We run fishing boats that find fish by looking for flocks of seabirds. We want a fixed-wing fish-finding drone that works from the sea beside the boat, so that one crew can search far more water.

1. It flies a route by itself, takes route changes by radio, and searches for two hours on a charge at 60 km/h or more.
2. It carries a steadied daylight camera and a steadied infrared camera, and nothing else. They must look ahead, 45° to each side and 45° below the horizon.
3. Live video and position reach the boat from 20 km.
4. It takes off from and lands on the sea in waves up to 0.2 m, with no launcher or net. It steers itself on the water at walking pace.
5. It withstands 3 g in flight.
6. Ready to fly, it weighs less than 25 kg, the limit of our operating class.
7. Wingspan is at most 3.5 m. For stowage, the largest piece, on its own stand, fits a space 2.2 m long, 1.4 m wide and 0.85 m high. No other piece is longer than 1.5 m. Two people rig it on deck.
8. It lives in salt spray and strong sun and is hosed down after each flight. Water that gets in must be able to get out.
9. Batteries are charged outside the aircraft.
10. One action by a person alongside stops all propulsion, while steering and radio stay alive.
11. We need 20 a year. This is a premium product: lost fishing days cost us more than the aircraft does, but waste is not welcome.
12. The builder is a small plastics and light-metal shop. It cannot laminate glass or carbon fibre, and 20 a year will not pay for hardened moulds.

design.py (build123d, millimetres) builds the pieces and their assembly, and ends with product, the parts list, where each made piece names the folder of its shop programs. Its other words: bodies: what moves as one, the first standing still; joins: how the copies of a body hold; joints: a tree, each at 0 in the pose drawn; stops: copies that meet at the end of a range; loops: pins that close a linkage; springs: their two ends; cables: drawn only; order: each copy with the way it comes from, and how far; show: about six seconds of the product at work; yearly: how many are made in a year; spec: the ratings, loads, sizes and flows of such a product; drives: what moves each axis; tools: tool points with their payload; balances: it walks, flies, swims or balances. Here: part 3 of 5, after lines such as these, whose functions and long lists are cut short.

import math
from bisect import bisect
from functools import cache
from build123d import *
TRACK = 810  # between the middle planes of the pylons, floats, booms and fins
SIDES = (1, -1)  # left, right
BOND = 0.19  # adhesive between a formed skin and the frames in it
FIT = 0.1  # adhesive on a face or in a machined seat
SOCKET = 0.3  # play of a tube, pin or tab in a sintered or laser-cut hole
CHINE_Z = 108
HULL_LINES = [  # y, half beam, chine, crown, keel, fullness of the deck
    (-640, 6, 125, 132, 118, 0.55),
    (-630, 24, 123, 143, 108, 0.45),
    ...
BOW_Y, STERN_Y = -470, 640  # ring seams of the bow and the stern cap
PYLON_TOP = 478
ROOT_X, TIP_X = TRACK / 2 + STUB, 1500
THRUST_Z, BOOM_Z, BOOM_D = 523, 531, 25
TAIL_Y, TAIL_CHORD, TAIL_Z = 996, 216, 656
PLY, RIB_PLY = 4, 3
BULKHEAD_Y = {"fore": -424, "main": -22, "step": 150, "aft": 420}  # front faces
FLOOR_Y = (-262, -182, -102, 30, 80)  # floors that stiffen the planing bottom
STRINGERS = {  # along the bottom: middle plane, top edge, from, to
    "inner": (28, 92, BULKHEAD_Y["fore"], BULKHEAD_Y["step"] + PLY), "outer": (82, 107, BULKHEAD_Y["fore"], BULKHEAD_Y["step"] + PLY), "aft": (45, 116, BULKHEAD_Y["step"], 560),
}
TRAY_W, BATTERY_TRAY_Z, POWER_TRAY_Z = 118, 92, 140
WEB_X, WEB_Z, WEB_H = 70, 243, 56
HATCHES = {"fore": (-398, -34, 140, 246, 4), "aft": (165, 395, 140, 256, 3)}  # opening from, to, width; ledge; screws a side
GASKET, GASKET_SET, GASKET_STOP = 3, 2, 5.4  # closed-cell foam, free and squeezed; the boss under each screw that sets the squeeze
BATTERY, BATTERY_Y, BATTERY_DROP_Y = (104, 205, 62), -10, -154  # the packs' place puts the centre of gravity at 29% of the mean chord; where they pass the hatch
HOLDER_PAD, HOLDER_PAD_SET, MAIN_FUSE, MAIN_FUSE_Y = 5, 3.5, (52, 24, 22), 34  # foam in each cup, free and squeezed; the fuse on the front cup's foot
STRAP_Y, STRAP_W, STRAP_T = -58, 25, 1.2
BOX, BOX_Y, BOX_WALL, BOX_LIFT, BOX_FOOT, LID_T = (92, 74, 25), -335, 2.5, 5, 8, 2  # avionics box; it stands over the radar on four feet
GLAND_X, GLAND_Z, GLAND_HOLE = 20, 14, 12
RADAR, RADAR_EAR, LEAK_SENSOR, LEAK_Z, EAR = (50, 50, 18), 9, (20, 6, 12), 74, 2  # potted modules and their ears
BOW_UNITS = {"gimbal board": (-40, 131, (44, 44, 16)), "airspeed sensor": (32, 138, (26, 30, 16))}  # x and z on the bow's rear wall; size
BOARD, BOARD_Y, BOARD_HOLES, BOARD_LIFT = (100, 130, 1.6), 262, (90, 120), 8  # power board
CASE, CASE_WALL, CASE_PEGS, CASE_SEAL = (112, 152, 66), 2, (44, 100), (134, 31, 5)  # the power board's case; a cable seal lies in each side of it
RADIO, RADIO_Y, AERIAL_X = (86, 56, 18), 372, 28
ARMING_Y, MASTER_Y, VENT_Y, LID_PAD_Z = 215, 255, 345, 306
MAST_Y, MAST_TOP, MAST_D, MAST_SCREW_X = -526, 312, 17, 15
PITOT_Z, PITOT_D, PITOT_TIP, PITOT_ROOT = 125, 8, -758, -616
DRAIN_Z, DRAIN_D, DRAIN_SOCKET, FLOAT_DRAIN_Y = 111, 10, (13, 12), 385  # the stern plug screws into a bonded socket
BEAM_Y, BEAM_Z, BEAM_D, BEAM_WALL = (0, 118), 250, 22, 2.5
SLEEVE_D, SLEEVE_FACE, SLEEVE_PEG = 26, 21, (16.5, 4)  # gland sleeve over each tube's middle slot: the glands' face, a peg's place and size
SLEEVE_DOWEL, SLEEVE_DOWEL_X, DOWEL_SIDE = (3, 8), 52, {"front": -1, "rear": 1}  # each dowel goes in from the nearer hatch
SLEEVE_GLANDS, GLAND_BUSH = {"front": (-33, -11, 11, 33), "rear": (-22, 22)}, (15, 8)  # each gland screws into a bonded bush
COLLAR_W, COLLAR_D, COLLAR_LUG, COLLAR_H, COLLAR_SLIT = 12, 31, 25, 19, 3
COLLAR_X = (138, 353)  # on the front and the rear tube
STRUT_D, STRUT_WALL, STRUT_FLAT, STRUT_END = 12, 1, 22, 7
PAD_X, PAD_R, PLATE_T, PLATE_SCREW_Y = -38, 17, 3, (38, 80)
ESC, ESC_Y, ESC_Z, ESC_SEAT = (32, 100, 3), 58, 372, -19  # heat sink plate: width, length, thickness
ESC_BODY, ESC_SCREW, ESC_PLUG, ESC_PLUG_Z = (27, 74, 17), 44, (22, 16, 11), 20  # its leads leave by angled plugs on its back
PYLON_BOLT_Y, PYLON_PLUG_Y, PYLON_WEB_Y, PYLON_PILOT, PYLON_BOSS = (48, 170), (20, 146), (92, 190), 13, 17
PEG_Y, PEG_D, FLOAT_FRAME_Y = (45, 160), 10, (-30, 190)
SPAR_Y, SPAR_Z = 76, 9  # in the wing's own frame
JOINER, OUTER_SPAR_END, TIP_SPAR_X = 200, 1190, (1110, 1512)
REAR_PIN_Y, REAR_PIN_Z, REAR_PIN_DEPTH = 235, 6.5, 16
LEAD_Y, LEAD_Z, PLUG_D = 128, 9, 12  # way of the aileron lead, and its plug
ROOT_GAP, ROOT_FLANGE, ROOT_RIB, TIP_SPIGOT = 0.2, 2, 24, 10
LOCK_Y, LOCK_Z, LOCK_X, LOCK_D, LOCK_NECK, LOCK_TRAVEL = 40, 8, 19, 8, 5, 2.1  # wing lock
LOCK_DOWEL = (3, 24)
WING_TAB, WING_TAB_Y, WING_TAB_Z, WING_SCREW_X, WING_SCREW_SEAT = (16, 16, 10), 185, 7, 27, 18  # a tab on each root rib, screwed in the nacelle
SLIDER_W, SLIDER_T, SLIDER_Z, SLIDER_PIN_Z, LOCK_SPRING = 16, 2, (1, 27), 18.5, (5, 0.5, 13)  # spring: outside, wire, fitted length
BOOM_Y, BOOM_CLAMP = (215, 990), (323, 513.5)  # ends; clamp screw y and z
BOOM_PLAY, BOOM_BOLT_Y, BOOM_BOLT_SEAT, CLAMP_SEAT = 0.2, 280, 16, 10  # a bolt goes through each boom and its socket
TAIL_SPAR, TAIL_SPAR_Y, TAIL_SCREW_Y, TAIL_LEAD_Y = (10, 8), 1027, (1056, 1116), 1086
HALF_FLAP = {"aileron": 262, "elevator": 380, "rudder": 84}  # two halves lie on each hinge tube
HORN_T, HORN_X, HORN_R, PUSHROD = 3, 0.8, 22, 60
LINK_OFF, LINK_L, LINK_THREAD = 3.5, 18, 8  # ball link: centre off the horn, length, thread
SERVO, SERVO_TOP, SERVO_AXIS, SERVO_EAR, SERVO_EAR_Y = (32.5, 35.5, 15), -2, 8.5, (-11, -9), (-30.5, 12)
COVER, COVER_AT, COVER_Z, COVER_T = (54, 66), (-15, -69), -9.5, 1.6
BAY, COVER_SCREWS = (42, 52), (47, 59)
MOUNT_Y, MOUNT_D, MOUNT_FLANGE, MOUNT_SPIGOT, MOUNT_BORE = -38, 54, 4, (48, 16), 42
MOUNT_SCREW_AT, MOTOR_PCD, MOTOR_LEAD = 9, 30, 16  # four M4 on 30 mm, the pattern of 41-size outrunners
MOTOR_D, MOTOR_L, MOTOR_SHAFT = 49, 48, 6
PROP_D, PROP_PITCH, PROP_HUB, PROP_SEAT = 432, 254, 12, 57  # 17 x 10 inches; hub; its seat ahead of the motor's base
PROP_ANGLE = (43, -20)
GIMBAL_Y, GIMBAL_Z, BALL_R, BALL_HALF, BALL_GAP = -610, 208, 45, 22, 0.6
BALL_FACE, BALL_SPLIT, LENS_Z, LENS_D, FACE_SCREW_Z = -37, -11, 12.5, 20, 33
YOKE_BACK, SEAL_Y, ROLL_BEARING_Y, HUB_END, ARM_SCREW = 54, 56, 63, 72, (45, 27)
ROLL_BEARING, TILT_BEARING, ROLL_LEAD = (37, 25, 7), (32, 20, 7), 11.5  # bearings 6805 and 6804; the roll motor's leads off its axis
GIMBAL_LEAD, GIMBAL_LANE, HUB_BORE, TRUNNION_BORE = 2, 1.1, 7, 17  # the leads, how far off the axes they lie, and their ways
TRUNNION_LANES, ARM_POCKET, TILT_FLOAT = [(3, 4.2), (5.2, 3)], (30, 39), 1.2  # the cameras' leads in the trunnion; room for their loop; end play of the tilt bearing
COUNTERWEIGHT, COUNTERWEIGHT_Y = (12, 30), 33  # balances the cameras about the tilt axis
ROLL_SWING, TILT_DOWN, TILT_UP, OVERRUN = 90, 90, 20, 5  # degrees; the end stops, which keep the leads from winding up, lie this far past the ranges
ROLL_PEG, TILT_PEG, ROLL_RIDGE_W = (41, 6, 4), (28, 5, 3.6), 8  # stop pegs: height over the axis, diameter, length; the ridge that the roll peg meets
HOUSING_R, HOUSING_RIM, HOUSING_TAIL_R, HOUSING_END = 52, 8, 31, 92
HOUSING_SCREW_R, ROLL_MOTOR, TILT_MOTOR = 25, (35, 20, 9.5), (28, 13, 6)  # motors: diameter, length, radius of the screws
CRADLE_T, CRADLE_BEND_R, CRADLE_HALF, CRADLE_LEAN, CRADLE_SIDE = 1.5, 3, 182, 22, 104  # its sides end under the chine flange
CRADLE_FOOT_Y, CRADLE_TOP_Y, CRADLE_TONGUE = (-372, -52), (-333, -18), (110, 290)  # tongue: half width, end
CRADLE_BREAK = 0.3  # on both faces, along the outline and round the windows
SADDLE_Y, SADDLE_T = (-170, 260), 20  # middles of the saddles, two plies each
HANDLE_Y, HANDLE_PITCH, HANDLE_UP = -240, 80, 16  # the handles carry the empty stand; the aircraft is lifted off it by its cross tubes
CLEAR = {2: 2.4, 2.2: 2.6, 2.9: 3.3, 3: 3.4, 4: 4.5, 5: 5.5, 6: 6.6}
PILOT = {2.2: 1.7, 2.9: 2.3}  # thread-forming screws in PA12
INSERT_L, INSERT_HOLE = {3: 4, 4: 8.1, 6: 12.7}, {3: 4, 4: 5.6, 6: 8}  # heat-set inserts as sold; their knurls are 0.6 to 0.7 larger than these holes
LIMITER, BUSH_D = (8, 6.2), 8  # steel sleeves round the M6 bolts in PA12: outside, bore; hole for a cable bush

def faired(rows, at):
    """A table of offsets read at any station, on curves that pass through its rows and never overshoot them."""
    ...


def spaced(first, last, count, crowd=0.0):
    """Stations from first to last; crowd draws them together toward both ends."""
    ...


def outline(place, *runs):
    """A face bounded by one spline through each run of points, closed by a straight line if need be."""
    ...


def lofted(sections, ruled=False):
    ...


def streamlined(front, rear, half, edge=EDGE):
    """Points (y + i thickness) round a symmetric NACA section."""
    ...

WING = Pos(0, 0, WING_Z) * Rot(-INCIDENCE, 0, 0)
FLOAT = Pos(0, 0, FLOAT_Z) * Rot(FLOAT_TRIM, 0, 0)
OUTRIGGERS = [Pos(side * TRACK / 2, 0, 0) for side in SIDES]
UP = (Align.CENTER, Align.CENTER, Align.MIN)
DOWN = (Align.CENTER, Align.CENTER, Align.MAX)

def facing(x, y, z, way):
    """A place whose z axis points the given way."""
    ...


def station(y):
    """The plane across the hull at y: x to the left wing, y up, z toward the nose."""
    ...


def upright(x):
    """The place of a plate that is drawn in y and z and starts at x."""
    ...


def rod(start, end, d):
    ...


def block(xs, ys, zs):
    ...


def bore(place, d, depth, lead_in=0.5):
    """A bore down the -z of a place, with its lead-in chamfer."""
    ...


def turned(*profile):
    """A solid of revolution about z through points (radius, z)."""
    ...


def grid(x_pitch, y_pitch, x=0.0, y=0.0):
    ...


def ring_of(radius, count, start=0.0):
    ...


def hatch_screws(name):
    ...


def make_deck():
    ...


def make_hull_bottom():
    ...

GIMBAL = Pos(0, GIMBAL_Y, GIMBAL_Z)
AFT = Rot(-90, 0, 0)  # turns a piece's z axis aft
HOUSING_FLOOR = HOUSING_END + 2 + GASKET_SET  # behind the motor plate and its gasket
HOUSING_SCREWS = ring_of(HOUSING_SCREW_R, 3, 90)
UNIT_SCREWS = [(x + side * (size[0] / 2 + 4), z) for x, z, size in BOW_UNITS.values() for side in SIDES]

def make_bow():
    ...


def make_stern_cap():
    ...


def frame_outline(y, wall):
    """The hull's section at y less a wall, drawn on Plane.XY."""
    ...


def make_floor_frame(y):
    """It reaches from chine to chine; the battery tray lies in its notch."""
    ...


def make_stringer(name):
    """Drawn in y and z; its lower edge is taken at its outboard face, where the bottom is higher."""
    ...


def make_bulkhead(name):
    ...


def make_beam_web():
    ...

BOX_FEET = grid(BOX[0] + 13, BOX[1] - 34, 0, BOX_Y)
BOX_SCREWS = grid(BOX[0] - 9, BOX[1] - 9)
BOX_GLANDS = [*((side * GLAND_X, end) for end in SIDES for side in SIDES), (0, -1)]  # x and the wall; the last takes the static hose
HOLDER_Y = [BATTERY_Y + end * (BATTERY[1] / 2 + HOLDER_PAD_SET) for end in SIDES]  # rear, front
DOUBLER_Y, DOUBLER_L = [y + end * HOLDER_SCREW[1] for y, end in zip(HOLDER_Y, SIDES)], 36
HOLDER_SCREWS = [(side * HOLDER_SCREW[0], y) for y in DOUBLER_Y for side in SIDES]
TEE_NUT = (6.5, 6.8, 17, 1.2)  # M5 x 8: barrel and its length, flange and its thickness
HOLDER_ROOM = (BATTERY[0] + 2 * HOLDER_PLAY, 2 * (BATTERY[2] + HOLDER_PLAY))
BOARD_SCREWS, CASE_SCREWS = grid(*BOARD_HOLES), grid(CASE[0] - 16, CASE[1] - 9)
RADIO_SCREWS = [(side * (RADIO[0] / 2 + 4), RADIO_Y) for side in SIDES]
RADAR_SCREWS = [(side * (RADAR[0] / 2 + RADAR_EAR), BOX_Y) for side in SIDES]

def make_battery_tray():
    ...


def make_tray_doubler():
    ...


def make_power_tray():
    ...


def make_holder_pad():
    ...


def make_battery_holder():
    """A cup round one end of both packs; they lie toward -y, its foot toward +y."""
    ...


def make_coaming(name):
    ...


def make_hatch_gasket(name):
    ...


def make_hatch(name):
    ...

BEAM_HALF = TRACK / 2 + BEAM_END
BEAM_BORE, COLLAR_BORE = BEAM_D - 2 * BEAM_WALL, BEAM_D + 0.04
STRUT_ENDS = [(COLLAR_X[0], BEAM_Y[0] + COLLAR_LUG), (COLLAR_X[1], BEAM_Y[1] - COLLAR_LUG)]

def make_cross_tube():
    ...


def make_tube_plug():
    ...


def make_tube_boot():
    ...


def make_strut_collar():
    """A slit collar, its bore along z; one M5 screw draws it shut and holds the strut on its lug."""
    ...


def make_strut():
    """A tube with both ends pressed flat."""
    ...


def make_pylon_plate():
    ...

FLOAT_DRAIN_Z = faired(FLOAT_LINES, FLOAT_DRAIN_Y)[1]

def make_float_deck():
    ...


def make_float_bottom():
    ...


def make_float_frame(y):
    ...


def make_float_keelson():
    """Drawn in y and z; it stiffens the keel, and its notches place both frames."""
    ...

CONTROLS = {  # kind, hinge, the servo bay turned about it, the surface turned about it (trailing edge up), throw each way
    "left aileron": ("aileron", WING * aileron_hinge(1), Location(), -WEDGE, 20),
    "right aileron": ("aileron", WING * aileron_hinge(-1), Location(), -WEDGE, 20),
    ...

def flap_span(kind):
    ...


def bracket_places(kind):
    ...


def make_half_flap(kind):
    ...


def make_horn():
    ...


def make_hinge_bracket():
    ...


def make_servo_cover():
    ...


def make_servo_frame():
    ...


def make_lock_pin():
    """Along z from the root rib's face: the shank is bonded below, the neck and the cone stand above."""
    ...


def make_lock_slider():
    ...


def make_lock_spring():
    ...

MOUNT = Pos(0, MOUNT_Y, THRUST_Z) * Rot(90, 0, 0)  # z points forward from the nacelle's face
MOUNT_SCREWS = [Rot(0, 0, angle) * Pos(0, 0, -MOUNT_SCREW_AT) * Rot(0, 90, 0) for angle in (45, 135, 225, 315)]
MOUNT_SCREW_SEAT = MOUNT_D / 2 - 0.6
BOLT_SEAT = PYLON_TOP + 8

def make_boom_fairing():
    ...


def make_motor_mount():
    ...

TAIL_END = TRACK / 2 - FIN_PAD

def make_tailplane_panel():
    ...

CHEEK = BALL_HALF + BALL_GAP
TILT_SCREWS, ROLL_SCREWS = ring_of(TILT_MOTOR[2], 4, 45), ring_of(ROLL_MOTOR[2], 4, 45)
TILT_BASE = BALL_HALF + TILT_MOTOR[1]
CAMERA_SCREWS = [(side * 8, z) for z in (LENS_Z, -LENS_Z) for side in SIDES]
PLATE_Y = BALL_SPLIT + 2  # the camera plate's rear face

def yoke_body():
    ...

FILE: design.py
def make_yoke():
    (screw_y, screw_z), hub = ARM_SCREW, (ROLL_BEARING[1] - FIT) / 2
    (roll_r, roll_d, roll_l), (tilt_r, tilt_d, tilt_l) = ROLL_PEG, TILT_PEG
    with BuildPart() as yoke:
        add(yoke_body() & block((-CHEEK, 60), (-60, 60), (-60, 60)))
        add(AFT * turned((0, YOKE_BACK), (hub, YOKE_BACK), (hub, HUB_END - 0.8), (hub - 0.8, HUB_END), (0, HUB_END)))
        add([rod((0, BALL_R - 1, 0), (0, HUB_END, 0), HUB_BORE), rod((0, BALL_R - 1, 0), (0, YOKE_BACK + 4, 0), 12)], mode=Mode.SUBTRACT)
        for x, z in ROLL_SCREWS:
            add([rod((x, BALL_R - 1, z), (x, HUB_END, z), CLEAR[2]), rod((x, BALL_R - 3, z), (x, HUB_END - 17, z), 4.2)], mode=Mode.SUBTRACT)
        add([rod((CHEEK, 0, 0), (TILT_BASE, 0, 0), TILT_MOTOR[0] + 1.5), block((CHEEK, TILT_BASE), (0, 20), (-2.5, 2.5))], mode=Mode.SUBTRACT)
        for y, z in TILT_SCREWS:
            add([rod((CHEEK, y, z), (60, y, z), CLEAR[2]), rod((TILT_BASE + 3, y, z), (60, y, z), 4.2)], mode=Mode.SUBTRACT)
        add([rod((-CHEEK, screw_y, side * screw_z), (10 - CHEEK, screw_y, side * screw_z), PILOT[2.9]) for side in SIDES], mode=Mode.SUBTRACT)
        add(rod((0, YOKE_BACK, roll_r), (0, YOKE_BACK + roll_l, roll_r), roll_d))  # roll stop peg
        with BuildSketch(Plane.YZ.offset(CHEEK)):  # the ball's peg stops in the ends of this groove
            with BuildLine(mode=Mode.PRIVATE):
                swing = CenterArc((0, 0), tilt_r, 90 - TILT_UP - OVERRUN, TILT_UP + TILT_DOWN + 2 * OVERRUN)
            SlotArc(swing, tilt_d + 2 * BALL_GAP)
        extrude(amount=tilt_l, mode=Mode.SUBTRACT)
    return yoke.part


def make_yoke_arm():
    screw_y, screw_z = ARM_SCREW
    with BuildPart() as arm:
        add(yoke_body() & block((-60, -CHEEK), (-60, 60), (-60, 60)))
        add(bore(facing(-CHEEK, 0, 0, (1, 0, 0)), TILT_BEARING[0] + FIT, TILT_BEARING[2] + 0.4 + TILT_FLOAT), mode=Mode.SUBTRACT)
        add([rod((-CHEEK, 0, 0), (-ARM_POCKET[1], 0, 0), ARM_POCKET[0]), block((-36.5, -CHEEK - 8.6), (0, 21), (-2.5, 2.5))], mode=Mode.SUBTRACT)
        for side in SIDES:
            add([rod((-CHEEK, screw_y, side * screw_z), (-60, screw_y, side * screw_z), CLEAR[2.9]), rod((-CHEEK - 4, screw_y, side * screw_z), (-60, screw_y, side * screw_z), 6)], mode=Mode.SUBTRACT)
    return arm.part


@cache
def ball_body():
    with BuildPart() as room:
        Sphere(BALL_R - 2, rotation=(0, 90, 0))
        add(block((2 - BALL_HALF, BALL_HALF - 2), (BALL_FACE + 3, 60), (-60, 60)), mode=Mode.INTERSECT)
        add([block((-4, 4), (-60, -4), (side * (FACE_SCREW_Z - 4), side * 60)) for side in SIDES], mode=Mode.SUBTRACT)
        add([block((-4, 4), (-5, 4), (side * (FACE_SCREW_Z - 4), side * 60)) for side in SIDES], mode=Mode.SUBTRACT)
    with BuildPart() as ball:
        Sphere(BALL_R, rotation=(0, 90, 0))
        add(block((-BALL_HALF, BALL_HALF), (BALL_FACE, 60), (-60, 60)), mode=Mode.INTERSECT)
        add(room.part, mode=Mode.SUBTRACT)
    return ball.part


def make_camera_shell():
    seat, (peg_r, peg_d, peg_l) = (TILT_BEARING[1] - FIT) / 2, TILT_PEG
    with BuildPart() as shell:
        add(ball_body() & block((-60, 60), (BALL_SPLIT, 60), (-60, 60)))
        add(facing(-BALL_HALF, 0, 0, (-1, 0, 0)) * turned((0, 0), (10.8, 0), (10.8, 1), (seat, 1), (seat, 7.5), (seat - 0.5, 8), (0, 8)))  # hollow trunnion
        add(rod((-40, 0, 0), (0, 0, 0), TRUNNION_BORE), mode=Mode.SUBTRACT)
        add(rod((BALL_HALF, 0, peg_r), (BALL_HALF + peg_l, 0, peg_r), peg_d))  # tilt stop peg
        add([rod((0, y, z), (40, y, z), CLEAR[2]) for y, z in TILT_SCREWS], mode=Mode.SUBTRACT)
        add(block((-14.2, 14.2), (BALL_SPLIT, PLATE_Y), (-FACE_SCREW_Z - 4.2, FACE_SCREW_Z + 4.2)), mode=Mode.SUBTRACT)  # seat of the camera plate
        with Locations([(side * 9, COUNTERWEIGHT_Y, 0) for side in SIDES]):  # seats of the counterweight
            Box(3, 9, COUNTERWEIGHT[0] + 4, align=(Align.CENTER, Align.MIN, Align.CENTER))
        add(rod((-COUNTERWEIGHT[1] / 2, COUNTERWEIGHT_Y, 0), (COUNTERWEIGHT[1] / 2, COUNTERWEIGHT_Y, 0), COUNTERWEIGHT[0] + SOCKET), mode=Mode.SUBTRACT)
        add([rod((0, BALL_SPLIT, side * FACE_SCREW_Z), (0, 1, side * FACE_SCREW_Z), PILOT[2.9]) for side in SIDES], mode=Mode.SUBTRACT)
    return shell.part


def make_camera_face():
    with BuildPart() as face:
        add(ball_body() & block((-60, 60), (-60, BALL_SPLIT), (-60, 60)))
        for side in SIDES:
            add([rod((0, BALL_FACE, side * LENS_Z), (0, BALL_FACE + 2, side * LENS_Z), LENS_D + SOCKET), rod((0, BALL_FACE, side * LENS_Z), (0, BALL_FACE + 4, side * LENS_Z), LENS_D - 3)], mode=Mode.SUBTRACT)
            add([rod((0, -60, side * FACE_SCREW_Z), (0, 0, side * FACE_SCREW_Z), CLEAR[2.9]), rod((0, -60, side * FACE_SCREW_Z), (0, BALL_SPLIT - 4, side * FACE_SCREW_Z), 5.9)], mode=Mode.SUBTRACT)
    return face.part


def make_camera_plate():
    with BuildPart() as plate:
        with BuildSketch():
            RectangleRounded(28, 2 * FACE_SCREW_Z + 8, 3)
            with Locations(CAMERA_SCREWS):
                Circle(CLEAR[2] / 2, mode=Mode.SUBTRACT)
            with Locations([(0, side * LENS_Z) for side in SIDES]):
                Circle(BUSH_D / 2, mode=Mode.SUBTRACT)
            with Locations([(0, side * FACE_SCREW_Z) for side in SIDES]):
                Circle(CLEAR[2.9] / 2, mode=Mode.SUBTRACT)
        extrude(amount=PLATE_Y - BALL_SPLIT)
    return plate.part


# ================================================================ cradle
CRADLE_BEND = 90 + CRADLE_LEAN
CRADLE_FLANK = Pos(CRADLE_HALF, 0, CRADLE_T + CRADLE_BEND_R) * Rot(0, -CRADLE_BEND, 0) * Pos(0, 0, -CRADLE_T - CRADLE_BEND_R)  # x runs up a side, z into the cradle


def cradle_floor():
    (front, rear), (half, end) = CRADLE_FOOT_Y, CRADLE_TONGUE
    with BuildSketch() as floor:
        Polygon((-CRADLE_HALF, front), (CRADLE_HALF, front), (CRADLE_HALF, rear), (half, rear), (half, end), (-half, end), (-half, rear), (-CRADLE_HALF, rear), align=None)
        fillet(floor.vertices().filter_by(lambda v: abs(v.X) < CRADLE_HALF - 1), 10)
        with Locations((0, (front + SADDLE_Y[0] - SADDLE_T) / 2)):
            RectangleRounded(270, 120, 25, mode=Mode.SUBTRACT)
        with Locations((0, sum(SADDLE_Y) / 2)):
            RectangleRounded(150, 340, 25, mode=Mode.SUBTRACT)
    return floor.sketch


def cradle_side():
    with BuildSketch() as side:
        Polygon((0, CRADLE_FOOT_Y[0]), (CRADLE_SIDE, CRADLE_TOP_Y[0]), (CRADLE_SIDE, CRADLE_TOP_Y[1]), (0, CRADLE_FOOT_Y[1]), align=None)
        fillet(side.vertices().group_by(Axis.X)[-1], 6)
        with Locations([(HANDLE_UP, HANDLE_Y + way * HANDLE_PITCH / 2) for way in SIDES]):
            Circle(CLEAR[2.9] / 2, mode=Mode.SUBTRACT)
    return side.sketch


def make_cradle():
    with BuildPart() as flank:
        with BuildSketch(CRADLE_FLANK):
            add(cradle_side())
        extrude(amount=CRADLE_T)
        with BuildSketch(Plane.YZ.offset(CRADLE_HALF)):
            with Locations((sum(CRADLE_FOOT_Y) / 2, CRADLE_T / 2)):
                Rectangle(CRADLE_FOOT_Y[1] - CRADLE_FOOT_Y[0], CRADLE_T)
        revolve(axis=Axis((CRADLE_HALF, 0, CRADLE_T + CRADLE_BEND_R), (0, -1, 0)), revolution_arc=CRADLE_BEND)
        mirror(about=Plane.YZ)
    with BuildPart() as cradle:
        extrude(cradle_floor(), amount=CRADLE_T, dir=(0, 0, 1))
        add(flank.part)
        sheet = cradle.faces().filter_by(lambda f: f.area / f.outer_wire().length > CRADLE_T)  # both faces of the floor, the bends and the sides
        rims = [edge for face in sheet for edge in face.edges() if not edge.is_closed]
        chamfer([edge for edge in rims if rims.count(edge) == 1], CRADLE_BREAK)
    return cradle.part


def make_saddle(y):
    with BuildPart() as saddle:
        with BuildSketch():
            with Locations((0, CRADLE_T)):
                Rectangle(2 * CRADLE_TONGUE[0] - 20, CHINE_Z - 4, align=(Align.CENTER, Align.MIN))
            add(frame_outline(y, 0), mode=Mode.SUBTRACT)
        extrude(amount=SADDLE_T)
    return saddle.part


def make_cradle_handle():
    with BuildPart() as handle:
        with BuildSketch(Plane.YZ) as loop:
            Rectangle(HANDLE_PITCH + 14, 30, align=(Align.CENTER, Align.MIN))
            Rectangle(HANDLE_PITCH - 14, 21, align=(Align.CENTER, Align.MIN), mode=Mode.SUBTRACT)
            fillet(loop.vertices().filter_by(lambda v: v.Y > 1), 8)
        extrude(amount=8, both=True)
        with Locations([(0, way * HANDLE_PITCH / 2) for way in SIDES]):
            Cylinder(PILOT[2.9] / 2, 10, align=UP, mode=Mode.SUBTRACT)
    return handle.part


# ================================================================ bought parts
CAP_HEAD = {2: (3.8, 2, 1.5), 4: (7, 4, 3), 5: (8.5, 5, 4), 6: (10, 6, 5)}  # ISO 4762: diameter, height, key
BUTTON_HEAD = {3: (5.7, 1.65, 2), 6: (10.5, 3.3, 4)}  # ISO 7380
PAN_HEAD = {2.2: (4.2, 1.8), 2.9: (5.5, 2.4)}  # ISO 7049
M4_WASHER = (9, 4.3, 0.8)  # ISO 7089


def hexagon(across_flats, low, high):
    with BuildPart() as prism:
        with BuildSketch(Plane.XY.offset(low)):
            RegularPolygon(across_flats / 2, 6, major_radius=False)
        extrude(amount=high - low)
    return prism.part


@cache
def make_cap_screw(d, length):
    head, height, key = CAP_HEAD[d]
    with BuildPart() as screw:
        add(turned((0, -length), (d / 2, -length), (d / 2, 0), (head / 2, 0), (head / 2, height), (0, height)))
        add(hexagon(key, height / 2, height), mode=Mode.SUBTRACT)
    return screw.part


@cache
def make_button_screw(d, length):
    head, height, key = BUTTON_HEAD[d]
    with BuildPart() as screw:
        add(turned((0, -length), (d / 2, -length), (d / 2, 0), (head / 2, 0), (head / 2, height / 5), (0.4 * head, 0.6 * height), (0.7 * key, height), (0, height)))
        add(hexagon(key, height / 3, height), mode=Mode.SUBTRACT)
    return screw.part


@cache
def make_tapping_screw(d, length):
    head, height = PAN_HEAD[d]
    with BuildPart() as screw:
        add(turned((0, -length), (d / 2, -length), (d / 2, 0), (head / 2, 0), (head / 2, height / 2), (head / 3, height), (0, height)))
        with Locations(Pos(0, 0, height), Pos(0, 0, height) * Rot(0, 0, 90)):
            Box(head / 2, d / 5, height, mode=Mode.SUBTRACT)
    return screw.part


@cache
def make_sleeve(outside, inside, length, start=0.0):
    """A tube, ring or spacer along z."""
    with BuildPart() as sleeve:
        with BuildSketch(Plane.XY.offset(start)):
            Circle(outside / 2)
            Circle(inside / 2, mode=Mode.SUBTRACT)
        extrude(amount=length)
    return sleeve.part


def make_insert(d):
    return make_sleeve(INSERT_HOLE[d], d, INSERT_L[d], -INSERT_L[d])


@cache
def make_pin(d, length, start=0.0):
    return turned((0, start), (d / 2, start), (d / 2, start + length), (0, start + length))


@cache
def make_nut(d, across_flats, height):
    with BuildPart() as nut:
        add(hexagon(across_flats, 0, height))
        Hole(d / 2)
    return nut.part


@cache
def make_gland():
    with BuildPart() as gland:
        add([turned((0, -8), (6, -8), (6, 5.5), (8.4, 5.5), (8.4, 16), (6, 22), (0, 22)), hexagon(15, 0, 3.5)])
        Hole(3.3)
    return gland.part

@cache
def make_motor_stator():
    with BuildPart() as stator:
        add(turned((0, 0), (23, 0), (23, 7.5), (8, 7.5), (8, 12), (20.5, 12), (20.5, 37), (8, 37), (8, 41.9), (0, 41.9)))
        Hole(MOTOR_SHAFT / 2 + 0.02)
        with Locations(ring_of(MOTOR_PCD / 2, 4, 45)):
            Cylinder(2, 7, align=UP, mode=Mode.SUBTRACT)
    return stator.part


@cache
def make_motor_rotor():
    r, shaft = MOTOR_D / 2, MOTOR_SHAFT / 2
    with BuildPart() as rotor:
        add(turned((0, -2), (4.5, -2), (4.5, -0.1), (shaft, -0.1), (shaft, 42), (21, 42), (21, 8), (r, 8), (r, 42), (r - 6, MOTOR_L), (shaft, MOTOR_L), (shaft, PROP_SEAT + 5), (0, PROP_SEAT + 5)))
        with Locations([(x, y, MOTOR_L) for x, y in ring_of(13, 6)]):
            Cylinder(3.5, 2, align=DOWN, mode=Mode.SUBTRACT)
    return rotor.part


@cache
def make_collet():
    with BuildPart() as collet:
        add(turned((MOTOR_SHAFT / 2, -8), (5.5, -8), (4, -0.5), (4, PROP_HUB + 9), (0, PROP_HUB + 9), (0, 6), (MOTOR_SHAFT / 2, 6)))  # the washer's cone closes its jaws on the shaft
        add(block((-0.4, 0.4), (-6, 6), (-8, 4)), mode=Mode.SUBTRACT)
    return collet.part


@cache
def make_drive_washer():
    return turned((5.2, -6.5), (9, -6.5), (12, -3), (12, 0), (4.1, 0), (4.1, -1))


@cache
def make_spinner():
    with BuildPart() as spinner:
        with BuildSketch(Plane.XZ):
            with BuildLine():
                Polyline((0, 18), (0, 10), (4, 10), (4, 0), (12, 0))
                ThreePointArc((12, 0), (8.6, 11), (0, 18))
            make_face()
        revolve()
        add(rod((-12, 0, 12.5), (12, 0, 12.5), 3), mode=Mode.SUBTRACT)  # for the tommy bar
    return spinner.part


def make_propeller(hand):
    blade = [(9, 17, 10), (30, 24, 7), (65, 37, 5), (115, 40, 4), (165, 32, 3), (200, 19, 1.8), (PROP_D / 2, 6, 1)]  # radius, chord, thickness
    sections = []
    for r in spaced(blade[0][0], blade[-1][0], 14, 0.5):
        chord, thick = faired(blade, r)
        twist = Rot(hand * min(math.degrees(math.atan(PROP_PITCH / (2 * math.pi * r))), 0.7 * r, 32), 0, 0)
        points = streamlined(-0.45 * chord, 0.55 * chord, thick / 2, 0.2)
        sections.append(outline(lambda p: (Pos(r, 0, PROP_HUB / 2) * twist * Pos(0, -hand * p.real, p.imag)).position, points))
    with BuildPart() as propeller:
        Cylinder(15, PROP_HUB, align=UP)
        with PolarLocations(0, 2):
            add(lofted(sections))
        Hole(4.03)
    return propeller.part


@cache
def make_speed_controller():
    with BuildPart() as controller:
        Box(*ESC, align=UP)
        Box(*ESC_BODY, align=DOWN)
        with Locations([(0, side * ESC_PLUG_Z, -ESC_BODY[2]) for side in SIDES]):
            Box(*ESC_PLUG, align=DOWN)
        with Locations([(x, 0, ESC[2]) for x in spaced(-12, 12, 7)]):
            Box(1.5, ESC_BODY[1], 2.5, align=UP)  # cooling fins
        with Locations([(0, side * ESC_SCREW) for side in SIDES]):
            Hole(CLEAR[2.9] / 2)
    return controller.part


@cache
def make_servo_case():
    """About its shaft, which lies along x."""
    half = SERVO[2] / 2
    with BuildPart() as case:
        add(block((SERVO_TOP - SERVO[0], SERVO_TOP), (SERVO_AXIS - SERVO[1], SERVO_AXIS), (-half, half)))
        fillet(case.edges().filter_by(Axis.X), 1.5)
        add(block(SERVO_EAR, (SERVO_EAR_Y[0] - 3, SERVO_EAR_Y[1] + 3), (1.5 - half, half - 1.5)))
        add([rod((SERVO_EAR[0], y, 0), (SERVO_EAR[1], y, 0), CLEAR[2.2]) for y in SERVO_EAR_Y], mode=Mode.SUBTRACT)
        add(rod((SERVO_TOP - 6, 0, 0), (SERVO_TOP, 0, 0), 6.04), mode=Mode.SUBTRACT)
    return case.part


@cache
def make_servo_arm():
    with BuildPart() as arm:
        with BuildSketch(Plane.YZ.offset(HORN_X)):
            Circle(4.5)
            Polygon((-4, 0), (-2.8, -HORN_R), (2.8, -HORN_R), (4, 0), align=None)
            with Locations((0, -HORN_R)):
                Circle(2.8)
                Circle(1, mode=Mode.SUBTRACT)
        extrude(amount=HORN_T)
        add(rod((SERVO_TOP - 5.95, 0, 0), (HORN_X, 0, 0), 6))
    return arm.part


@cache
def make_link_ball():
    """About its centre; its foot stands on the horn toward -z."""
    with BuildPart() as ball:
        Sphere(2.5)
        add(turned((0, -LINK_OFF), (2.2, -LINK_OFF), (1.5, -1.9), (1.5, 2), (0, 2)))
        add(block((-3, 3), (-3, 3), (2, 3)), mode=Mode.SUBTRACT)
        Hole(1.05)
    return ball.part


@cache
def make_link_eye():
    with BuildPart() as eye:
        Cylinder(4, 2.8)
        add(Rot(0, 90, 0) * turned((0, 3), (1.3, 3), (2.5, 7), (2.5, LINK_L), (1.5, LINK_L), (1.5, LINK_L - LINK_THREAD - 1), (0, LINK_L - LINK_THREAD - 1)))
        Sphere(2.53, mode=Mode.SUBTRACT)
    return eye.part


def make_gimbal_stator(d, length, screw_r):
    with BuildPart() as stator:
        add(turned((4.53, 0), (d / 2, 0), (d / 2, 4), (d / 2 - 3, 4), (d / 2 - 3, length - 4.1), (4.53, length - 4.1)))
        with Locations(ring_of(screw_r, 4, 45)):
            Cylinder(1, 3.6, align=UP, mode=Mode.SUBTRACT)
    return stator.part


def make_gimbal_rotor(d, length, screw_r):
    with BuildPart() as rotor:
        add(turned((3.5, 0.5), (4.5, 0.5), (4.5, length - 4), (d / 2 - 2.5, length - 4), (d / 2 - 2.5, 4.4), (d / 2, 4.4), (d / 2, length), (3.5, length)))
        with Locations([(x, y, length) for x, y in ring_of(screw_r, 4, 45)]):
            Cylinder(1, 3.6, align=DOWN, mode=Mode.SUBTRACT)
    return rotor.part


def make_outer_ring(outside, inside, width):
    return make_sleeve(outside, inside + 3.9, width)  # with the balls and seals


def make_inner_ring(outside, inside, width):
    return make_sleeve(inside + 3.8, inside, width)


@cache
def make_cable_bush():
    r = BUSH_D / 2
    return turned((r - 1, -2), (r + 0.25, -2), (r + 0.25, 0), (r + 1, 0), (r + 1, 1), (r - 1, 1))


def make_potting(bore_d, length, lanes, d):
    """Gunned into a bore round its leads; along x."""
    with BuildPart() as potting:
        with BuildSketch(Plane.YZ):
            Circle(bore_d / 2)
            with Locations(lanes):
                Circle(d / 2, mode=Mode.SUBTRACT)
        extrude(amount=length / 2, both=True)
    return potting.part


@cache
def make_tee_nut():
    barrel, length, flange, thickness = TEE_NUT
    return turned((2.5, -length), (barrel / 2, -length), (barrel / 2, 0), (flange / 2, 0), (flange / 2, thickness), (2.5, thickness))


def make_o_ring(inside, cord):
    with BuildPart() as ring:
        Torus((inside + cord) / 2, cord / 2)
    return ring.part


def make_lip_seal():
    """Its open side, at z = 0, faces the sea, whose pressure closes the lip."""
    return turned((12.4, 3.4), (13.5, 4), (16, 4), (16, 0), (15, 0), (15, 2.8), (13.6, 2.8), (13.6, 0.8), (12.4, 1.4))


def make_camera(body, lens):
    with BuildPart() as camera:
        Box(21, 21, body, align=UP)
        Cylinder(lens / 2, 22, align=UP)
        with Locations([(side * 8, 0) for side in SIDES]):
            Cylinder(1, 3.5, align=UP, mode=Mode.SUBTRACT)
    return camera.part


def make_module(size, screw=None, ear=4):
    """A cased or potted unit, with an ear for a screw at each side."""
    with BuildPart() as module:
        with BuildSketch():
            RectangleRounded(size[0], size[1], 2)
        extrude(amount=size[2])
        if screw:
            with BuildSketch():
                RectangleRounded(size[0] + 2 * ear + 8, 12, 3)
                with Locations([(side * (size[0] / 2 + ear), 0) for side in SIDES]):
                    Circle(CLEAR[screw] / 2, mode=Mode.SUBTRACT)
            extrude(amount=EAR)
    return module.part


def make_gimbal_controller():
    size = BOW_UNITS["gimbal board"][2]
    with BuildPart() as controller:
        add(make_module(size, 2.2))
        with Locations([(x, 5, size[2]) for x in spaced(-18, 18, 7)]):
            Box(1.5, size[1] - 12, 14, align=UP)  # cooling fins
    return controller.part


def make_radio():
    with BuildPart() as radio:
        add(make_module(RADIO, 3))
        with Locations([(x, 0, RADIO[2]) for x in (-40, *spaced(-18, 18, 7), 40)]):
            Box(1.5, RADIO[1] - 2, 16, align=UP)  # cooling fins
        with Locations([(side * AERIAL_X, 0, RADIO[2]) for side in SIDES]):
            Cylinder(3.175, 6, align=UP)  # SMA socket, 1/4-36
    return radio.part


@cache
def make_aerial():
    return turned((0, 6.5), (3.175, 6.5), (3.175, 0), (5, 0), (5, 24), (3.5, 105), (2, 108), (0, 108))


def make_satellite_antenna():
    with BuildPart() as antenna:
        add(turned((0, 0), (26, 0), (27, 3), (26, 18), (19.5, 28), (18, 68), (0, 68)))
        fillet(antenna.edges().filter_by(GeomType.CIRCLE).sort_by(Axis.Z)[-1], 9)
        with Locations([(side * MAST_SCREW_X, 0) for side in SIDES]):
            Cylinder(1.5, 7, align=UP, mode=Mode.SUBTRACT)
    return antenna.part


def make_pitot_tube():
    length = PITOT_ROOT - PITOT_TIP
    return turned((1, 0), (PITOT_D / 2, 0), (PITOT_D / 2, length - 9), (2, length), (1, length))


@cache
def make_battery():
    with BuildPart() as battery:
        Box(*BATTERY, align=UP)
        fillet(battery.edges().filter_by(Axis.Y), 2)
        with Locations((0, -BATTERY[1] / 2, 24)):
            Box(56, 4, 16)  # webbing pull loop, folded flat
    return battery.part


def make_battery_strap():
    height = PLY + 2 * BATTERY[2]
    with BuildPart() as strap:
        with BuildSketch(Plane.XZ):
            with Locations((0, height / 2)):
                RectangleRounded(BATTERY[0] + 2 * STRAP_T, height + 2 * STRAP_T, STRAP_T + 0.1)
                Rectangle(BATTERY[0], height, mode=Mode.SUBTRACT)
        extrude(amount=STRAP_W / 2, both=True)
    return strap.part


def make_arming_socket():
    return turned((0, -26), (9, -26), (9, -21), (11, -21), (11, 0), (15, 0), (15, 3), (10, 3), (10, 11), (8, 13), (0, 13))


def make_vent():
    with BuildPart() as vent:
        add([turned((2, -19), (6, -19), (6, 4), (7.5, 4), (6, 7), (0, 7), (0, 2), (2, 2)), hexagon(17, 0, 4)])
    return vent.part


@cache
def make_bung():
    return turned((0, -9), (DRAIN_D / 2 - 0.6, -9), (DRAIN_D / 2 + 0.7, -6), (DRAIN_D / 2 + 0.7, 0), (7, 0), (6, 2), (0, 2))


def make_drain_plug():
    with BuildPart() as plug:
        add(turned((0, -10), (DRAIN_D / 2, -10), (DRAIN_D / 2, 0), (7, 0), (7, 3), (0, 3)))
        add(hexagon(5, -2, 3), mode=Mode.SUBTRACT)
    return plug.part


@cache
def make_wing_screw():
    """DIN 316, M5 x 12."""
    with BuildPart() as screw:
        add(turned((0, -12), (2.5, -12), (2.5, 0), (5.5, 0), (4.5, 6.5), (0, 6.5)))
        with BuildSketch(Plane.XZ):
            with Locations([(side * 8, 8) for side in SIDES]):
                Circle(5)
        extrude(amount=1.25, both=True)
    return screw.part


@cache
def make_blind_socket(d, length):
    return turned((0, -length), (d / 2, -length), (d / 2, 0), (d / 2 - 1.5, 0), (d / 2 - 1.9, -0.5), (d / 2 - 1.9, -7), (0, -7))


@cache
def make_blind_plug(d, length, body=None):
    body = body or d
    return turned((0, -6.5), (d / 2 - 2.5, -6.5), (d / 2 - 2, -6), (d / 2 - 2, 0), (body / 2, 0), (body / 2, length), (0, length))


@cache
def make_boom():
    with BuildPart() as boom:
        add(make_sleeve(BOOM_D, BOOM_D - 2, BOOM_Y[1] - BOOM_Y[0]))
        add(rod((-BOOM_D, 0, BOOM_BOLT_Y - BOOM_Y[0]), (BOOM_D, 0, BOOM_BOLT_Y - BOOM_Y[0]), 4.2), mode=Mode.SUBTRACT)  # drilled through the nacelle when the tail is first rigged
    return boom.part


# ================================================================ places
DOWNWARD = Rot(180, 0, 0)
SPANWISE = Rot(0, 90, 0)  # turns a piece's z axis toward the left wing tip
BATTERY_FLOOR, POWER_FLOOR = BATTERY_TRAY_Z + PLY, POWER_TRAY_Z + PLY
BOARD_Z, CASE_TOP = POWER_FLOOR + BOARD_LIFT, POWER_FLOOR + CASE[2]
AVIONICS, POWER_CASE = Pos(0, BOX_Y, BATTERY_FLOOR + BOX_LIFT), Pos(0, BOARD_Y, POWER_FLOOR)
HOLDERS = [Pos(0, y, BATTERY_FLOOR) * Rot(0, 0, turn) for y, turn in zip(HOLDER_Y, (0, 180))]
SLEEVES = {name: Pos(0, y, BEAM_Z) for name, y in zip(SLEEVE_GLANDS, BEAM_Y)}
MAST, DRAIN = Pos(0, MAST_Y, 0), facing(0, HULL_LINES[-1][0], DRAIN_Z, (0, 1, 0))
CAMERA_AXIS = GIMBAL * AFT
TAILPLANE = Pos(0, 0, TAIL_Z)
NACELLE_FACES = [outrigger * MOUNT for outrigger in OUTRIGGERS]
MOTORS = [face * Pos(0, 0, MOUNT_FLANGE) for face in NACELLE_FACES]
HUBS = [motor * Rot(0, 0, angle) * Pos(0, 0, PROP_SEAT) for motor, angle in zip(MOTORS, PROP_ANGLE)]
BOW_UNIT_AT = {name: facing(x, BOW_Y - BOND, z, (0, 1, 0)) for name, (x, z, _) in BOW_UNITS.items()}
HINGES = [hinge for _, hinge, _, _, _ in CONTROLS.values()]
KINDS = [kind for kind, _, _, _, _ in CONTROLS.values()]
BAYS = [hinge * bay for _, hinge, bay, _, _ in CONTROLS.values()]
SURFACES = [hinge * Rot(angle, 0, 0) for _, hinge, _, angle, _ in CONTROLS.values()]
SERVOS = [bay * Pos(0, -PUSHROD, 0) for bay in BAYS]
ARMS = [Location(servo.position, surface.orientation) for servo, surface in zip(SERVOS, SURFACES)]
BALLS = [lever * Pos(HORN_X + HORN_T + LINK_OFF, 0, -HORN_R) * SPANWISE for pair in zip(SURFACES, ARMS) for lever in pair]
EYES = [Location(ball.position, (BAYS[k // 2] * SPANWISE * Rot(0, 0, 90 if k % 2 else -90)).orientation) for k, ball in enumerate(BALLS)]
ROD_L = PUSHROD - 2 * (LINK_L - LINK_THREAD)
HANDLE = CRADLE_FLANK * Pos(HANDLE_UP, HANDLE_Y, 0) * Rot(0, 180, 0)
HANDLES = [HANDLE, Pos(0, 2 * HANDLE_Y, 0) * Rot(0, 0, 180) * HANDLE]
GLANDS = [AVIONICS * facing(x, end * BOX[1] / 2, GLAND_Z, (0, end, 0)) for x, end in BOX_GLANDS]
HATCH_POINTS = [Pos(x, y, HATCHES[name][3]) for name in HATCHES for x, y in hatch_screws(name)]
COLLARS = [Plane((side * x, y, BEAM_Z), (0, way, 0), (way, 0, 0)).location for side in SIDES for x, y, way in zip(COLLAR_X, BEAM_Y, SIDES)]
STRUT_SKEW = math.degrees(math.atan2(STRUT_ENDS[1][1] - STRUT_ENDS[0][1], STRUT_ENDS[1][0] - STRUT_ENDS[0][0]))


def outward(side, x, y, z):
    """A place on the left or the right side, facing away from the aircraft's middle."""
    return facing(side * x, y, z, (side, 0, 0))


def inward(side, x, y, z):
    return facing(side * x, y, z, (-side, 0, 0))


def of_kind(kind, places):
    return [place for place, k in zip(places, KINDS) if k == kind]


def half_flaps(kind):
    return [surface * Pos(x, 0, 0) for surface in of_kind(kind, SURFACES) for x in (-HALF_FLAP[kind] - HORN_X - HORN_T, HORN_X + HORN_T)]


PLACES = {
    "Cradle handle": HANDLES,
    "Handle screw": [handle * Pos(0, way * HANDLE_PITCH / 2, -CRADLE_T) * DOWNWARD for handle in HANDLES for way in SIDES],
    "Beam web": [upright(side * WEB_X - PLY / 2) for side in SIDES],
    **{f"{name.title()} stringer": [upright(side * x - PLY / 2) for side in SIDES] for name, (x, _, _, _) in STRINGERS.items()},
    "Fore saddle": [station(SADDLE_Y[0] + ply * SADDLE_T).location for ply in (0, 1)],
    "Aft saddle": [station(SADDLE_Y[1] + ply * SADDLE_T).location for ply in (0, 1)],
    "Tray doubler": [Pos(0, y, BATTERY_TRAY_Z - PLY) for y in DOUBLER_Y],
    "Tee nut": [Pos(x, y, BATTERY_TRAY_Z - PLY) * DOWNWARD for x, y in HOLDER_SCREWS],
    "Battery holder": HOLDERS,
    "Holder pad": [holder * station(0).location * Pos(0, HOLDER_ROOM[1] / 2, 0) for holder in HOLDERS],
    "Holder washer": [Pos(x, y, BATTERY_FLOOR + 3) for x, y in HOLDER_SCREWS[:2]],
    "Holder screw": [Pos(x, y, BATTERY_FLOOR + 4) for x, y in HOLDER_SCREWS[:2]],
    "Holder wing screw": [Pos(x, y, BATTERY_FLOOR + 3) * Rot(0, 0, 90) for x, y in HOLDER_SCREWS[2:]],
    "Battery tray insert": [Pos(x, y, BATTERY_FLOOR) for x, y in BOX_FEET + RADAR_SCREWS],
    "Power tray insert": [Pos(x, y, POWER_FLOOR) for x, y in RADIO_SCREWS],
    "Radar screw": [Pos(x, y, BATTERY_FLOOR + EAR) for x, y in RADAR_SCREWS],
    "Hatch insert": HATCH_POINTS,
    "Hatch screw": [point * Pos(0, 0, GASKET_SET + 2.5) for point in HATCH_POINTS],
    "Box screw": [Pos(x, y, BATTERY_FLOOR + BOX_FOOT) for x, y in BOX_FEET],
    "Lid screw": [AVIONICS * Pos(x, y, BOX[2] + GASKET_SET + LID_T) for x, y in BOX_SCREWS],
    "Cable gland": GLANDS,
    "Gland nut": [gland * Pos(0, 0, -BOX_WALL - 4) for gland in GLANDS],
    "Board insert": [POWER_CASE * Pos(x, y, BOARD_LIFT) for x, y in BOARD_SCREWS],
    "Board screw": [POWER_CASE * Pos(x, y, BOARD_LIFT + BOARD[2]) for x, y in BOARD_SCREWS],
    "Case screw": [POWER_CASE * Pos(x, y, CASE[2] + GASKET_SET + LID_T) for x, y in CASE_SCREWS],
    "Radio screw": [Pos(x, y, POWER_FLOOR + EAR) for x, y in RADIO_SCREWS],
    "Aerial": [Pos(side * AERIAL_X, RADIO_Y, POWER_FLOOR + RADIO[2]) for side in SIDES],
    "Battery": [Pos(0, BATTERY_Y, BATTERY_FLOOR + k * BATTERY[2]) for k in range(2)],
    "Bow unit screw": [facing(x, BOW_Y - BOND + EAR, z, (0, 1, 0)) for x, z in UNIT_SCREWS],
    "Antenna screw": [MAST * Pos(side * MAST_SCREW_X, 0, MAST_TOP - 3) * DOWNWARD for side in SIDES],
    "Bung": [o * FLOAT * Pos(0, FLOAT_DRAIN_Y, FLOAT_DRAIN_Z + 0.4) for o in OUTRIGGERS],
    "Cross tube": [Pos(0, y, BEAM_Z) for y in BEAM_Y],
    "Tube plug": [outward(side, BEAM_HALF, y, BEAM_Z) for side in SIDES for y in BEAM_Y],
    **{piece: [sleeve * facing(x, SLEEVE_FACE, 0, (0, 1, 0)) for name, sleeve in SLEEVES.items() for x in SLEEVE_GLANDS[name]] for piece in ("Gland bush", "Sleeve gland")},
    "Sleeve dowel": [SLEEVES[name] * facing(SLEEVE_DOWEL_X, end * BEAM_BORE / 2, 0, (0, end, 0)) for name, end in DOWEL_SIDE.items()],
    "Tube boot": [Pos(0, y, 0) * Rot(0, 0, turn) for turn in (0, 180) for y in BEAM_Y],
    "Beam bolt": [outward(side, BEAM_HALF + 4, y, BEAM_Z) for side in SIDES for y in BEAM_Y],
    "Beam bolt sleeve": [outward(side, BEAM_HALF, y, BEAM_Z) for side in SIDES for y in BEAM_Y],
    "Strut collar": COLLARS,
    "Strut": [Pos(side * sum(COLLAR_X) / 2, sum(BEAM_Y) / 2, BEAM_Z + COLLAR_H / 2 + STRUT_WALL) * Rot(0, 0, side * STRUT_SKEW) for side in SIDES],
    "Strut screw": [Pos(side * x, y, BEAM_Z + COLLAR_H / 2 + 2 * STRUT_WALL) for side in SIDES for x, y in STRUT_ENDS],
    "Float deck": [o * FLOAT for o in OUTRIGGERS],
    "Float bottom": [o * FLOAT for o in OUTRIGGERS],
    "Fore float frame": [o * FLOAT * station(FLOAT_FRAME_Y[0] + RIB_PLY).location for o in OUTRIGGERS],
    "Aft float frame": [o * FLOAT * station(FLOAT_FRAME_Y[1] + RIB_PLY).location for o in OUTRIGGERS],
    "Float keelson": [o * FLOAT * upright(-RIB_PLY / 2) for o in OUTRIGGERS],
    "Pylon plate": [Pos(0, 0, BEAM_Z) * upright(side * (TRACK / 2 + PAD_X - PLATE_T / 2) - PLATE_T / 2) for side in SIDES],
    "Plate screw": [inward(side, TRACK / 2 + PAD_X - PLATE_T, y, BEAM_Z) for side in SIDES for y in PLATE_SCREW_Y],
    "Speed controller": [inward(side, TRACK / 2 + ESC_SEAT, ESC_Y, ESC_Z) for side in SIDES],
    "Controller screw": [inward(side, TRACK / 2 + ESC_SEAT - ESC[2], ESC_Y, ESC_Z + way * ESC_SCREW) for side in SIDES for way in SIDES],
    "Pylon insert": [o * Pos(0, y, PYLON_TOP + 2.5) for o in OUTRIGGERS for y in PYLON_BOLT_Y],
    "Wing bolt sleeve": [o * Pos(0, y, PYLON_TOP + 2.5) for o in OUTRIGGERS for y in PYLON_BOLT_Y],
    "Wing bolt": [o * Pos(0, y, BOLT_SEAT) for o in OUTRIGGERS for y in PYLON_BOLT_Y],
    **{f"{name} {half}": [o * Pos(0, y, PYLON_TOP) for o in OUTRIGGERS] for name, y in zip(("Motor", "Signal"), PYLON_PLUG_Y) for half in ("socket", "plug")},
    **{f"Boom {half}": [o * facing(0, BOOM_Y[0], BOOM_Z, (0, 1, 0)) for o in OUTRIGGERS] for half in ("socket", "plug")},
    "Outer spar": [WING * outward(side, ROOT_X - JOINER, SPAR_Y, SPAR_Z) for side in SIDES],
    "Tip spar": [WING * outward(side, TIP_SPAR_X[0], SPAR_Y, SPAR_Z) for side in SIDES],
    "Rear pin": [WING * outward(side, ROOT_X + ROOT_GAP - REAR_PIN_DEPTH, REAR_PIN_Y, REAR_PIN_Z) for side in SIDES],
    "Lock pin": [WING * inward(side, ROOT_X + ROOT_GAP, LOCK_Y, LOCK_Z) for side in SIDES],
    "Lock slider": [WING * Pos(0, LOCK_Y, 0) * upright(side * (TRACK / 2 + LOCK_X) - SLIDER_T / 2) for side in SIDES],
    "Lock spring": [WING * Pos(side * (TRACK / 2 + LOCK_X), LOCK_Y, SLIDER_Z[0] - LOCK_SPRING[2]) for side in SIDES],
    "Lock dowel": [WING * outward(side, ROOT_X - LOCK_DOWEL[1] - 0.5, LOCK_Y, SLIDER_PIN_Z) for side in SIDES],
    "Wing socket": [WING * outward(side, ROOT_X, LEAD_Y, LEAD_Z) for side in SIDES],
    "Wing plug": [WING * outward(side, ROOT_X + ROOT_GAP, LEAD_Y, LEAD_Z) for side in SIDES],
    "Wing insert": [WING * Pos(side * (TRACK / 2 + WING_SCREW_X), WING_TAB_Y, WING_TAB_Z + WING_TAB[2] / 2) for side in SIDES],
    "Wing washer": [WING * Pos(side * (TRACK / 2 + WING_SCREW_X), WING_TAB_Y, WING_SCREW_SEAT) for side in SIDES],
    "Wing screw": [WING * Pos(side * (TRACK / 2 + WING_SCREW_X), WING_TAB_Y, WING_SCREW_SEAT + M4_WASHER[2]) for side in SIDES],
    "Motor mount": NACELLE_FACES,
    "Mount screw": [face * place * Pos(0, 0, MOUNT_SCREW_SEAT) for face in NACELLE_FACES for place in MOUNT_SCREWS],
    "Motor stator": MOTORS,
    "Motor rotor": MOTORS,
    "Motor screw": [face * Pos(x, y, 0) * DOWNWARD for face in NACELLE_FACES for x, y in ring_of(MOTOR_PCD / 2, 4, 45)],
    "Drive washer": HUBS,
    "Boom": [o * facing(0, BOOM_Y[0], BOOM_Z, (0, 1, 0)) for o in OUTRIGGERS],
    "Boom fairing": OUTRIGGERS,
    "Clamp washer": [outward(side, TRACK / 2 + CLAMP_SEAT, *BOOM_CLAMP) for side in SIDES],
    "Clamp screw": [outward(side, TRACK / 2 + CLAMP_SEAT + M4_WASHER[2], *BOOM_CLAMP) for side in SIDES],
    "Clamp nut": [inward(side, TRACK / 2 - CLAMP_SEAT, *BOOM_CLAMP) for side in SIDES],
    "Boom washer": [outward(side, TRACK / 2 + BOOM_BOLT_SEAT, BOOM_BOLT_Y, BOOM_Z) for side in SIDES],
    "Boom bolt": [outward(side, TRACK / 2 + BOOM_BOLT_SEAT + M4_WASHER[2], BOOM_BOLT_Y, BOOM_Z) for side in SIDES],
    "Boom nut": [inward(side, TRACK / 2 - BOOM_BOLT_SEAT, BOOM_BOLT_Y, BOOM_Z) for side in SIDES],
    "Tailplane panel": [TAILPLANE, TAILPLANE * Rot(0, 180, 0)],
    "Tail insert": [outward(side, TAIL_END, y, TAIL_Z) for side in SIDES for y in TAIL_SCREW_Y],
    "Tail screw": [outward(side, TRACK / 2 + 3, y, TAIL_Z) for side in SIDES for y in TAIL_SCREW_Y],
    **{f"{kind.title()} half": half_flaps(kind) for kind in HALF_FLAP},
    **{f"{kind.title()} hinge tube": [surface * Pos(-flap_span(kind) / 2, 0, 0) * SPANWISE for surface in of_kind(kind, SURFACES)] for kind in HALF_FLAP},
    "Horn": [surface * upright(HORN_X) for surface in SURFACES],
    "Hinge bracket": [hinge * upright(x) for hinge, kind in zip(HINGES, KINDS) for x in bracket_places(kind)],
    "Servo frame": of_kind("aileron", BAYS),
    "Servo cover": BAYS,
    "Cover screw": [bay * Pos(x, y, COVER_Z) * DOWNWARD for bay in BAYS for x, y in grid(*COVER_SCREWS, *COVER_AT)],
    "Servo case": SERVOS,
    "Servo arm": ARMS,
    "Servo screw": [servo * Pos(SERVO_EAR[1], y, 0) * SPANWISE for servo in SERVOS for y in SERVO_EAR_Y],
    "Link ball": BALLS,
    "Link eye": EYES,
    "Link screw": [ball * Pos(0, 0, 2) for ball in BALLS],
    "Pushrod": [eye * Pos(LINK_L - LINK_THREAD + ROD_L, 0, 0) * SPANWISE for eye in EYES[::2]],
    "Pushrod nut": [eye * Pos(LINK_L, 0, 0) * SPANWISE * Rot(0, 0, 30) for eye in EYES],
    "Gimbal insert": [CAMERA_AXIS * Pos(x, y, HOUSING_END) for x, y in HOUSING_SCREWS],
    "Gimbal screw": [CAMERA_AXIS * Pos(x, y, HOUSING_FLOOR + 2.5) for x, y in HOUSING_SCREWS],
    "Roll stator screw": [CAMERA_AXIS * Pos(x, y, HOUSING_END + 2) for x, y in ROLL_SCREWS],
    "Roll rotor screw": [GIMBAL * facing(x, HUB_END - 17, z, (0, -1, 0)) for x, z in ROLL_SCREWS],
    "Tilt stator screw": [GIMBAL * outward(1, TILT_BASE + 3, y, z) for y, z in TILT_SCREWS],
    "Tilt rotor screw": [GIMBAL * inward(1, BALL_HALF - 2, y, z) for y, z in TILT_SCREWS],
    "Arm screw": [GIMBAL * outward(-1, CHEEK + 4, ARM_SCREW[0], side * ARM_SCREW[1]) for side in SIDES],
    "Cable bush": [GIMBAL * facing(0, y, z, (0, 1, 0)) for y, z in ((HOUSING_END + 2, 0), (HOUSING_END + 2, ROLL_LEAD), (PLATE_Y, LENS_Z), (PLATE_Y, -LENS_Z))],
    "Camera screw": [GIMBAL * facing(x, PLATE_Y, z, (0, 1, 0)) for x, z in CAMERA_SCREWS],
    "Face screw": [GIMBAL * facing(0, BALL_SPLIT - 4, side * FACE_SCREW_Z, (0, -1, 0)) for side in SIDES],
}
ROLL_MOTOR_AT = CAMERA_AXIS * Pos(0, 0, HOUSING_END) * DOWNWARD
TILT_MOTOR_AT = GIMBAL * inward(1, TILT_BASE, 0, 0)
TILT_BEARING_AT = GIMBAL * outward(-1, BALL_HALF + 1, 0, 0)

if __name__ == "__main__":
    cradle_handle, beam_web, battery_holder, cross_tube, tube_plug = make_cradle_handle(), make_beam_web(), make_battery_holder(), make_cross_tube(), make_tube_plug()
    tube_boot, strut_collar, strut, pylon_plate, motor_mount = make_tube_boot(), make_strut_collar(), make_strut(), make_pylon_plate(), make_motor_mount()
    deck_of_float, bottom_of_float, float_frames = make_float_deck(), make_float_bottom(), [make_float_frame(y) for y in FLOAT_FRAME_Y]
    stringers, float_keelson, boom_fairing, tailplane_panel = {name: make_stringer(name) for name in STRINGERS}, make_float_keelson(), make_boom_fairing(), make_tailplane_panel()
    lock_pin, lock_slider, lock_spring, flaps = make_lock_pin(), make_lock_slider(), make_lock_spring(), {kind: make_half_flap(kind) for kind in HALF_FLAP}
    saddles, tray_doubler, holder_pad = [make_saddle(y) for y in SADDLE_Y], make_tray_doubler(), make_holder_pad()
    horn, hinge_bracket, servo_frame, servo_cover = make_horn(), make_hinge_bracket(), make_servo_frame(), make_servo_cover()
    assembly = Compound(children=[
        Location() * make_cradle(),  # Cradle-1
        *[place * saddles[0] for place in PLACES["Fore saddle"]],  # Fore saddle
        *[place * saddles[1] for place in PLACES["Aft saddle"]],  # Aft saddle
        *[place * cradle_handle for place in PLACES["Cradle handle"]],  # Cradle handle
        *[place * make_tapping_screw(2.9, 9.5) for place in PLACES["Handle screw"]],  # Handle screw

        Location() * make_hull_bottom(),  # Hull bottom-1
        Location() * make_deck(),  # Deck-1
        Location() * make_bow(),  # Bow-1
        Location() * make_stern_cap(),  # Stern cap-1
        station(BULKHEAD_Y["fore"] + PLY).location * make_bulkhead("fore"),  # Fore bulkhead-1
        station(FLOOR_Y[0] + PLY).location * make_floor_frame(FLOOR_Y[0]),  # Floor frame A-1
        station(FLOOR_Y[1] + PLY).location * make_floor_frame(FLOOR_Y[1]),  # Floor frame B-1
        station(FLOOR_Y[2] + PLY).location * make_floor_frame(FLOOR_Y[2]),  # Floor frame C-1
        station(FLOOR_Y[3] + PLY).location * make_floor_frame(FLOOR_Y[3]),  # Floor frame D-1
        station(FLOOR_Y[4] + PLY).location * make_floor_frame(FLOOR_Y[4]),  # Floor frame E-1
        station(BULKHEAD_Y["main"] + PLY).location * make_bulkhead("main"),  # Main bulkhead-1
        station(BULKHEAD_Y["step"] + PLY).location * make_bulkhead("step"),  # Step bulkhead-1
        station(BULKHEAD_Y["aft"] + PLY).location * make_bulkhead("aft"),  # Aft bulkhead-1
        *[place * beam_web for place in PLACES["Beam web"]],  # Beam web
        *[place * stringers["inner"] for place in PLACES["Inner stringer"]],  # Inner stringer
        *[place * stringers["outer"] for place in PLACES["Outer stringer"]],  # Outer stringer
        *[place * stringers["aft"] for place in PLACES["Aft stringer"]],  # Aft stringer
        Pos(0, 0, BATTERY_TRAY_Z) * make_battery_tray(),  # Battery tray-1
        Pos(0, 0, POWER_TRAY_Z) * make_power_tray(),  # Power tray-1
        *[place * tray_doubler for place in PLACES["Tray doubler"]],  # Tray doubler
        *[place * make_tee_nut() for place in PLACES["Tee nut"]],  # Tee nut
        *[place * battery_holder for place in PLACES["Battery holder"]],  # Battery holder
        *[place * holder_pad for place in PLACES["Holder pad"]],  # Holder pad
        *[place * make_sleeve(10, 5.3, 1) for place in PLACES["Holder washer"]],  # Holder washer
        *[place * make_cap_screw(5, 12) for place in PLACES["Holder screw"]],  # Holder screw
        *[place * make_wing_screw() for place in PLACES["Holder wing screw"]],  # Holder wing screw

        HOLDERS[1] * Pos(0, MAIN_FUSE_Y, 3) * make_module(MAIN_FUSE),  # Main fuse-1
        *[place * make_insert(3) for place in PLACES["Battery tray insert"]],  # Battery tray insert
        *[place * make_insert(3) for place in PLACES["Power tray insert"]],  # Power tray insert
        Location() * make_coaming("fore"),  # Fore coaming-1
        Location() * make_coaming("aft"),  # Aft coaming-1
        Pos(0, 0, HATCHES["fore"][3]) * make_hatch_gasket("fore"),  # Fore hatch gasket-1
        Pos(0, 0, HATCHES["aft"][3]) * make_hatch_gasket("aft"),  # Aft hatch gasket-1
        Location() * make_hatch("fore"),  # Fore hatch-1
        Location() * make_hatch("aft"),  # Aft hatch-1
        *[place * make_insert(3) for place in PLACES["Hatch insert"]],  # Hatch insert
        *[place * make_button_screw(3, 10) for place in PLACES["Hatch screw"]],  # Hatch screw
        Pos(0, ARMING_Y, LID_PAD_Z) * make_arming_socket(),  # Arming socket-1
        Pos(0, ARMING_Y, LID_PAD_Z - 19) * make_nut(22, 27, 5),  # Arming socket nut-1
        Pos(0, MASTER_Y, LID_PAD_Z) * make_arming_socket(),  # Master socket-1
        Pos(0, MASTER_Y, LID_PAD_Z - 19) * make_nut(22, 27, 5),  # Master socket nut-1
        Pos(0, VENT_Y, LID_PAD_Z) * make_vent(),  # Vent-1
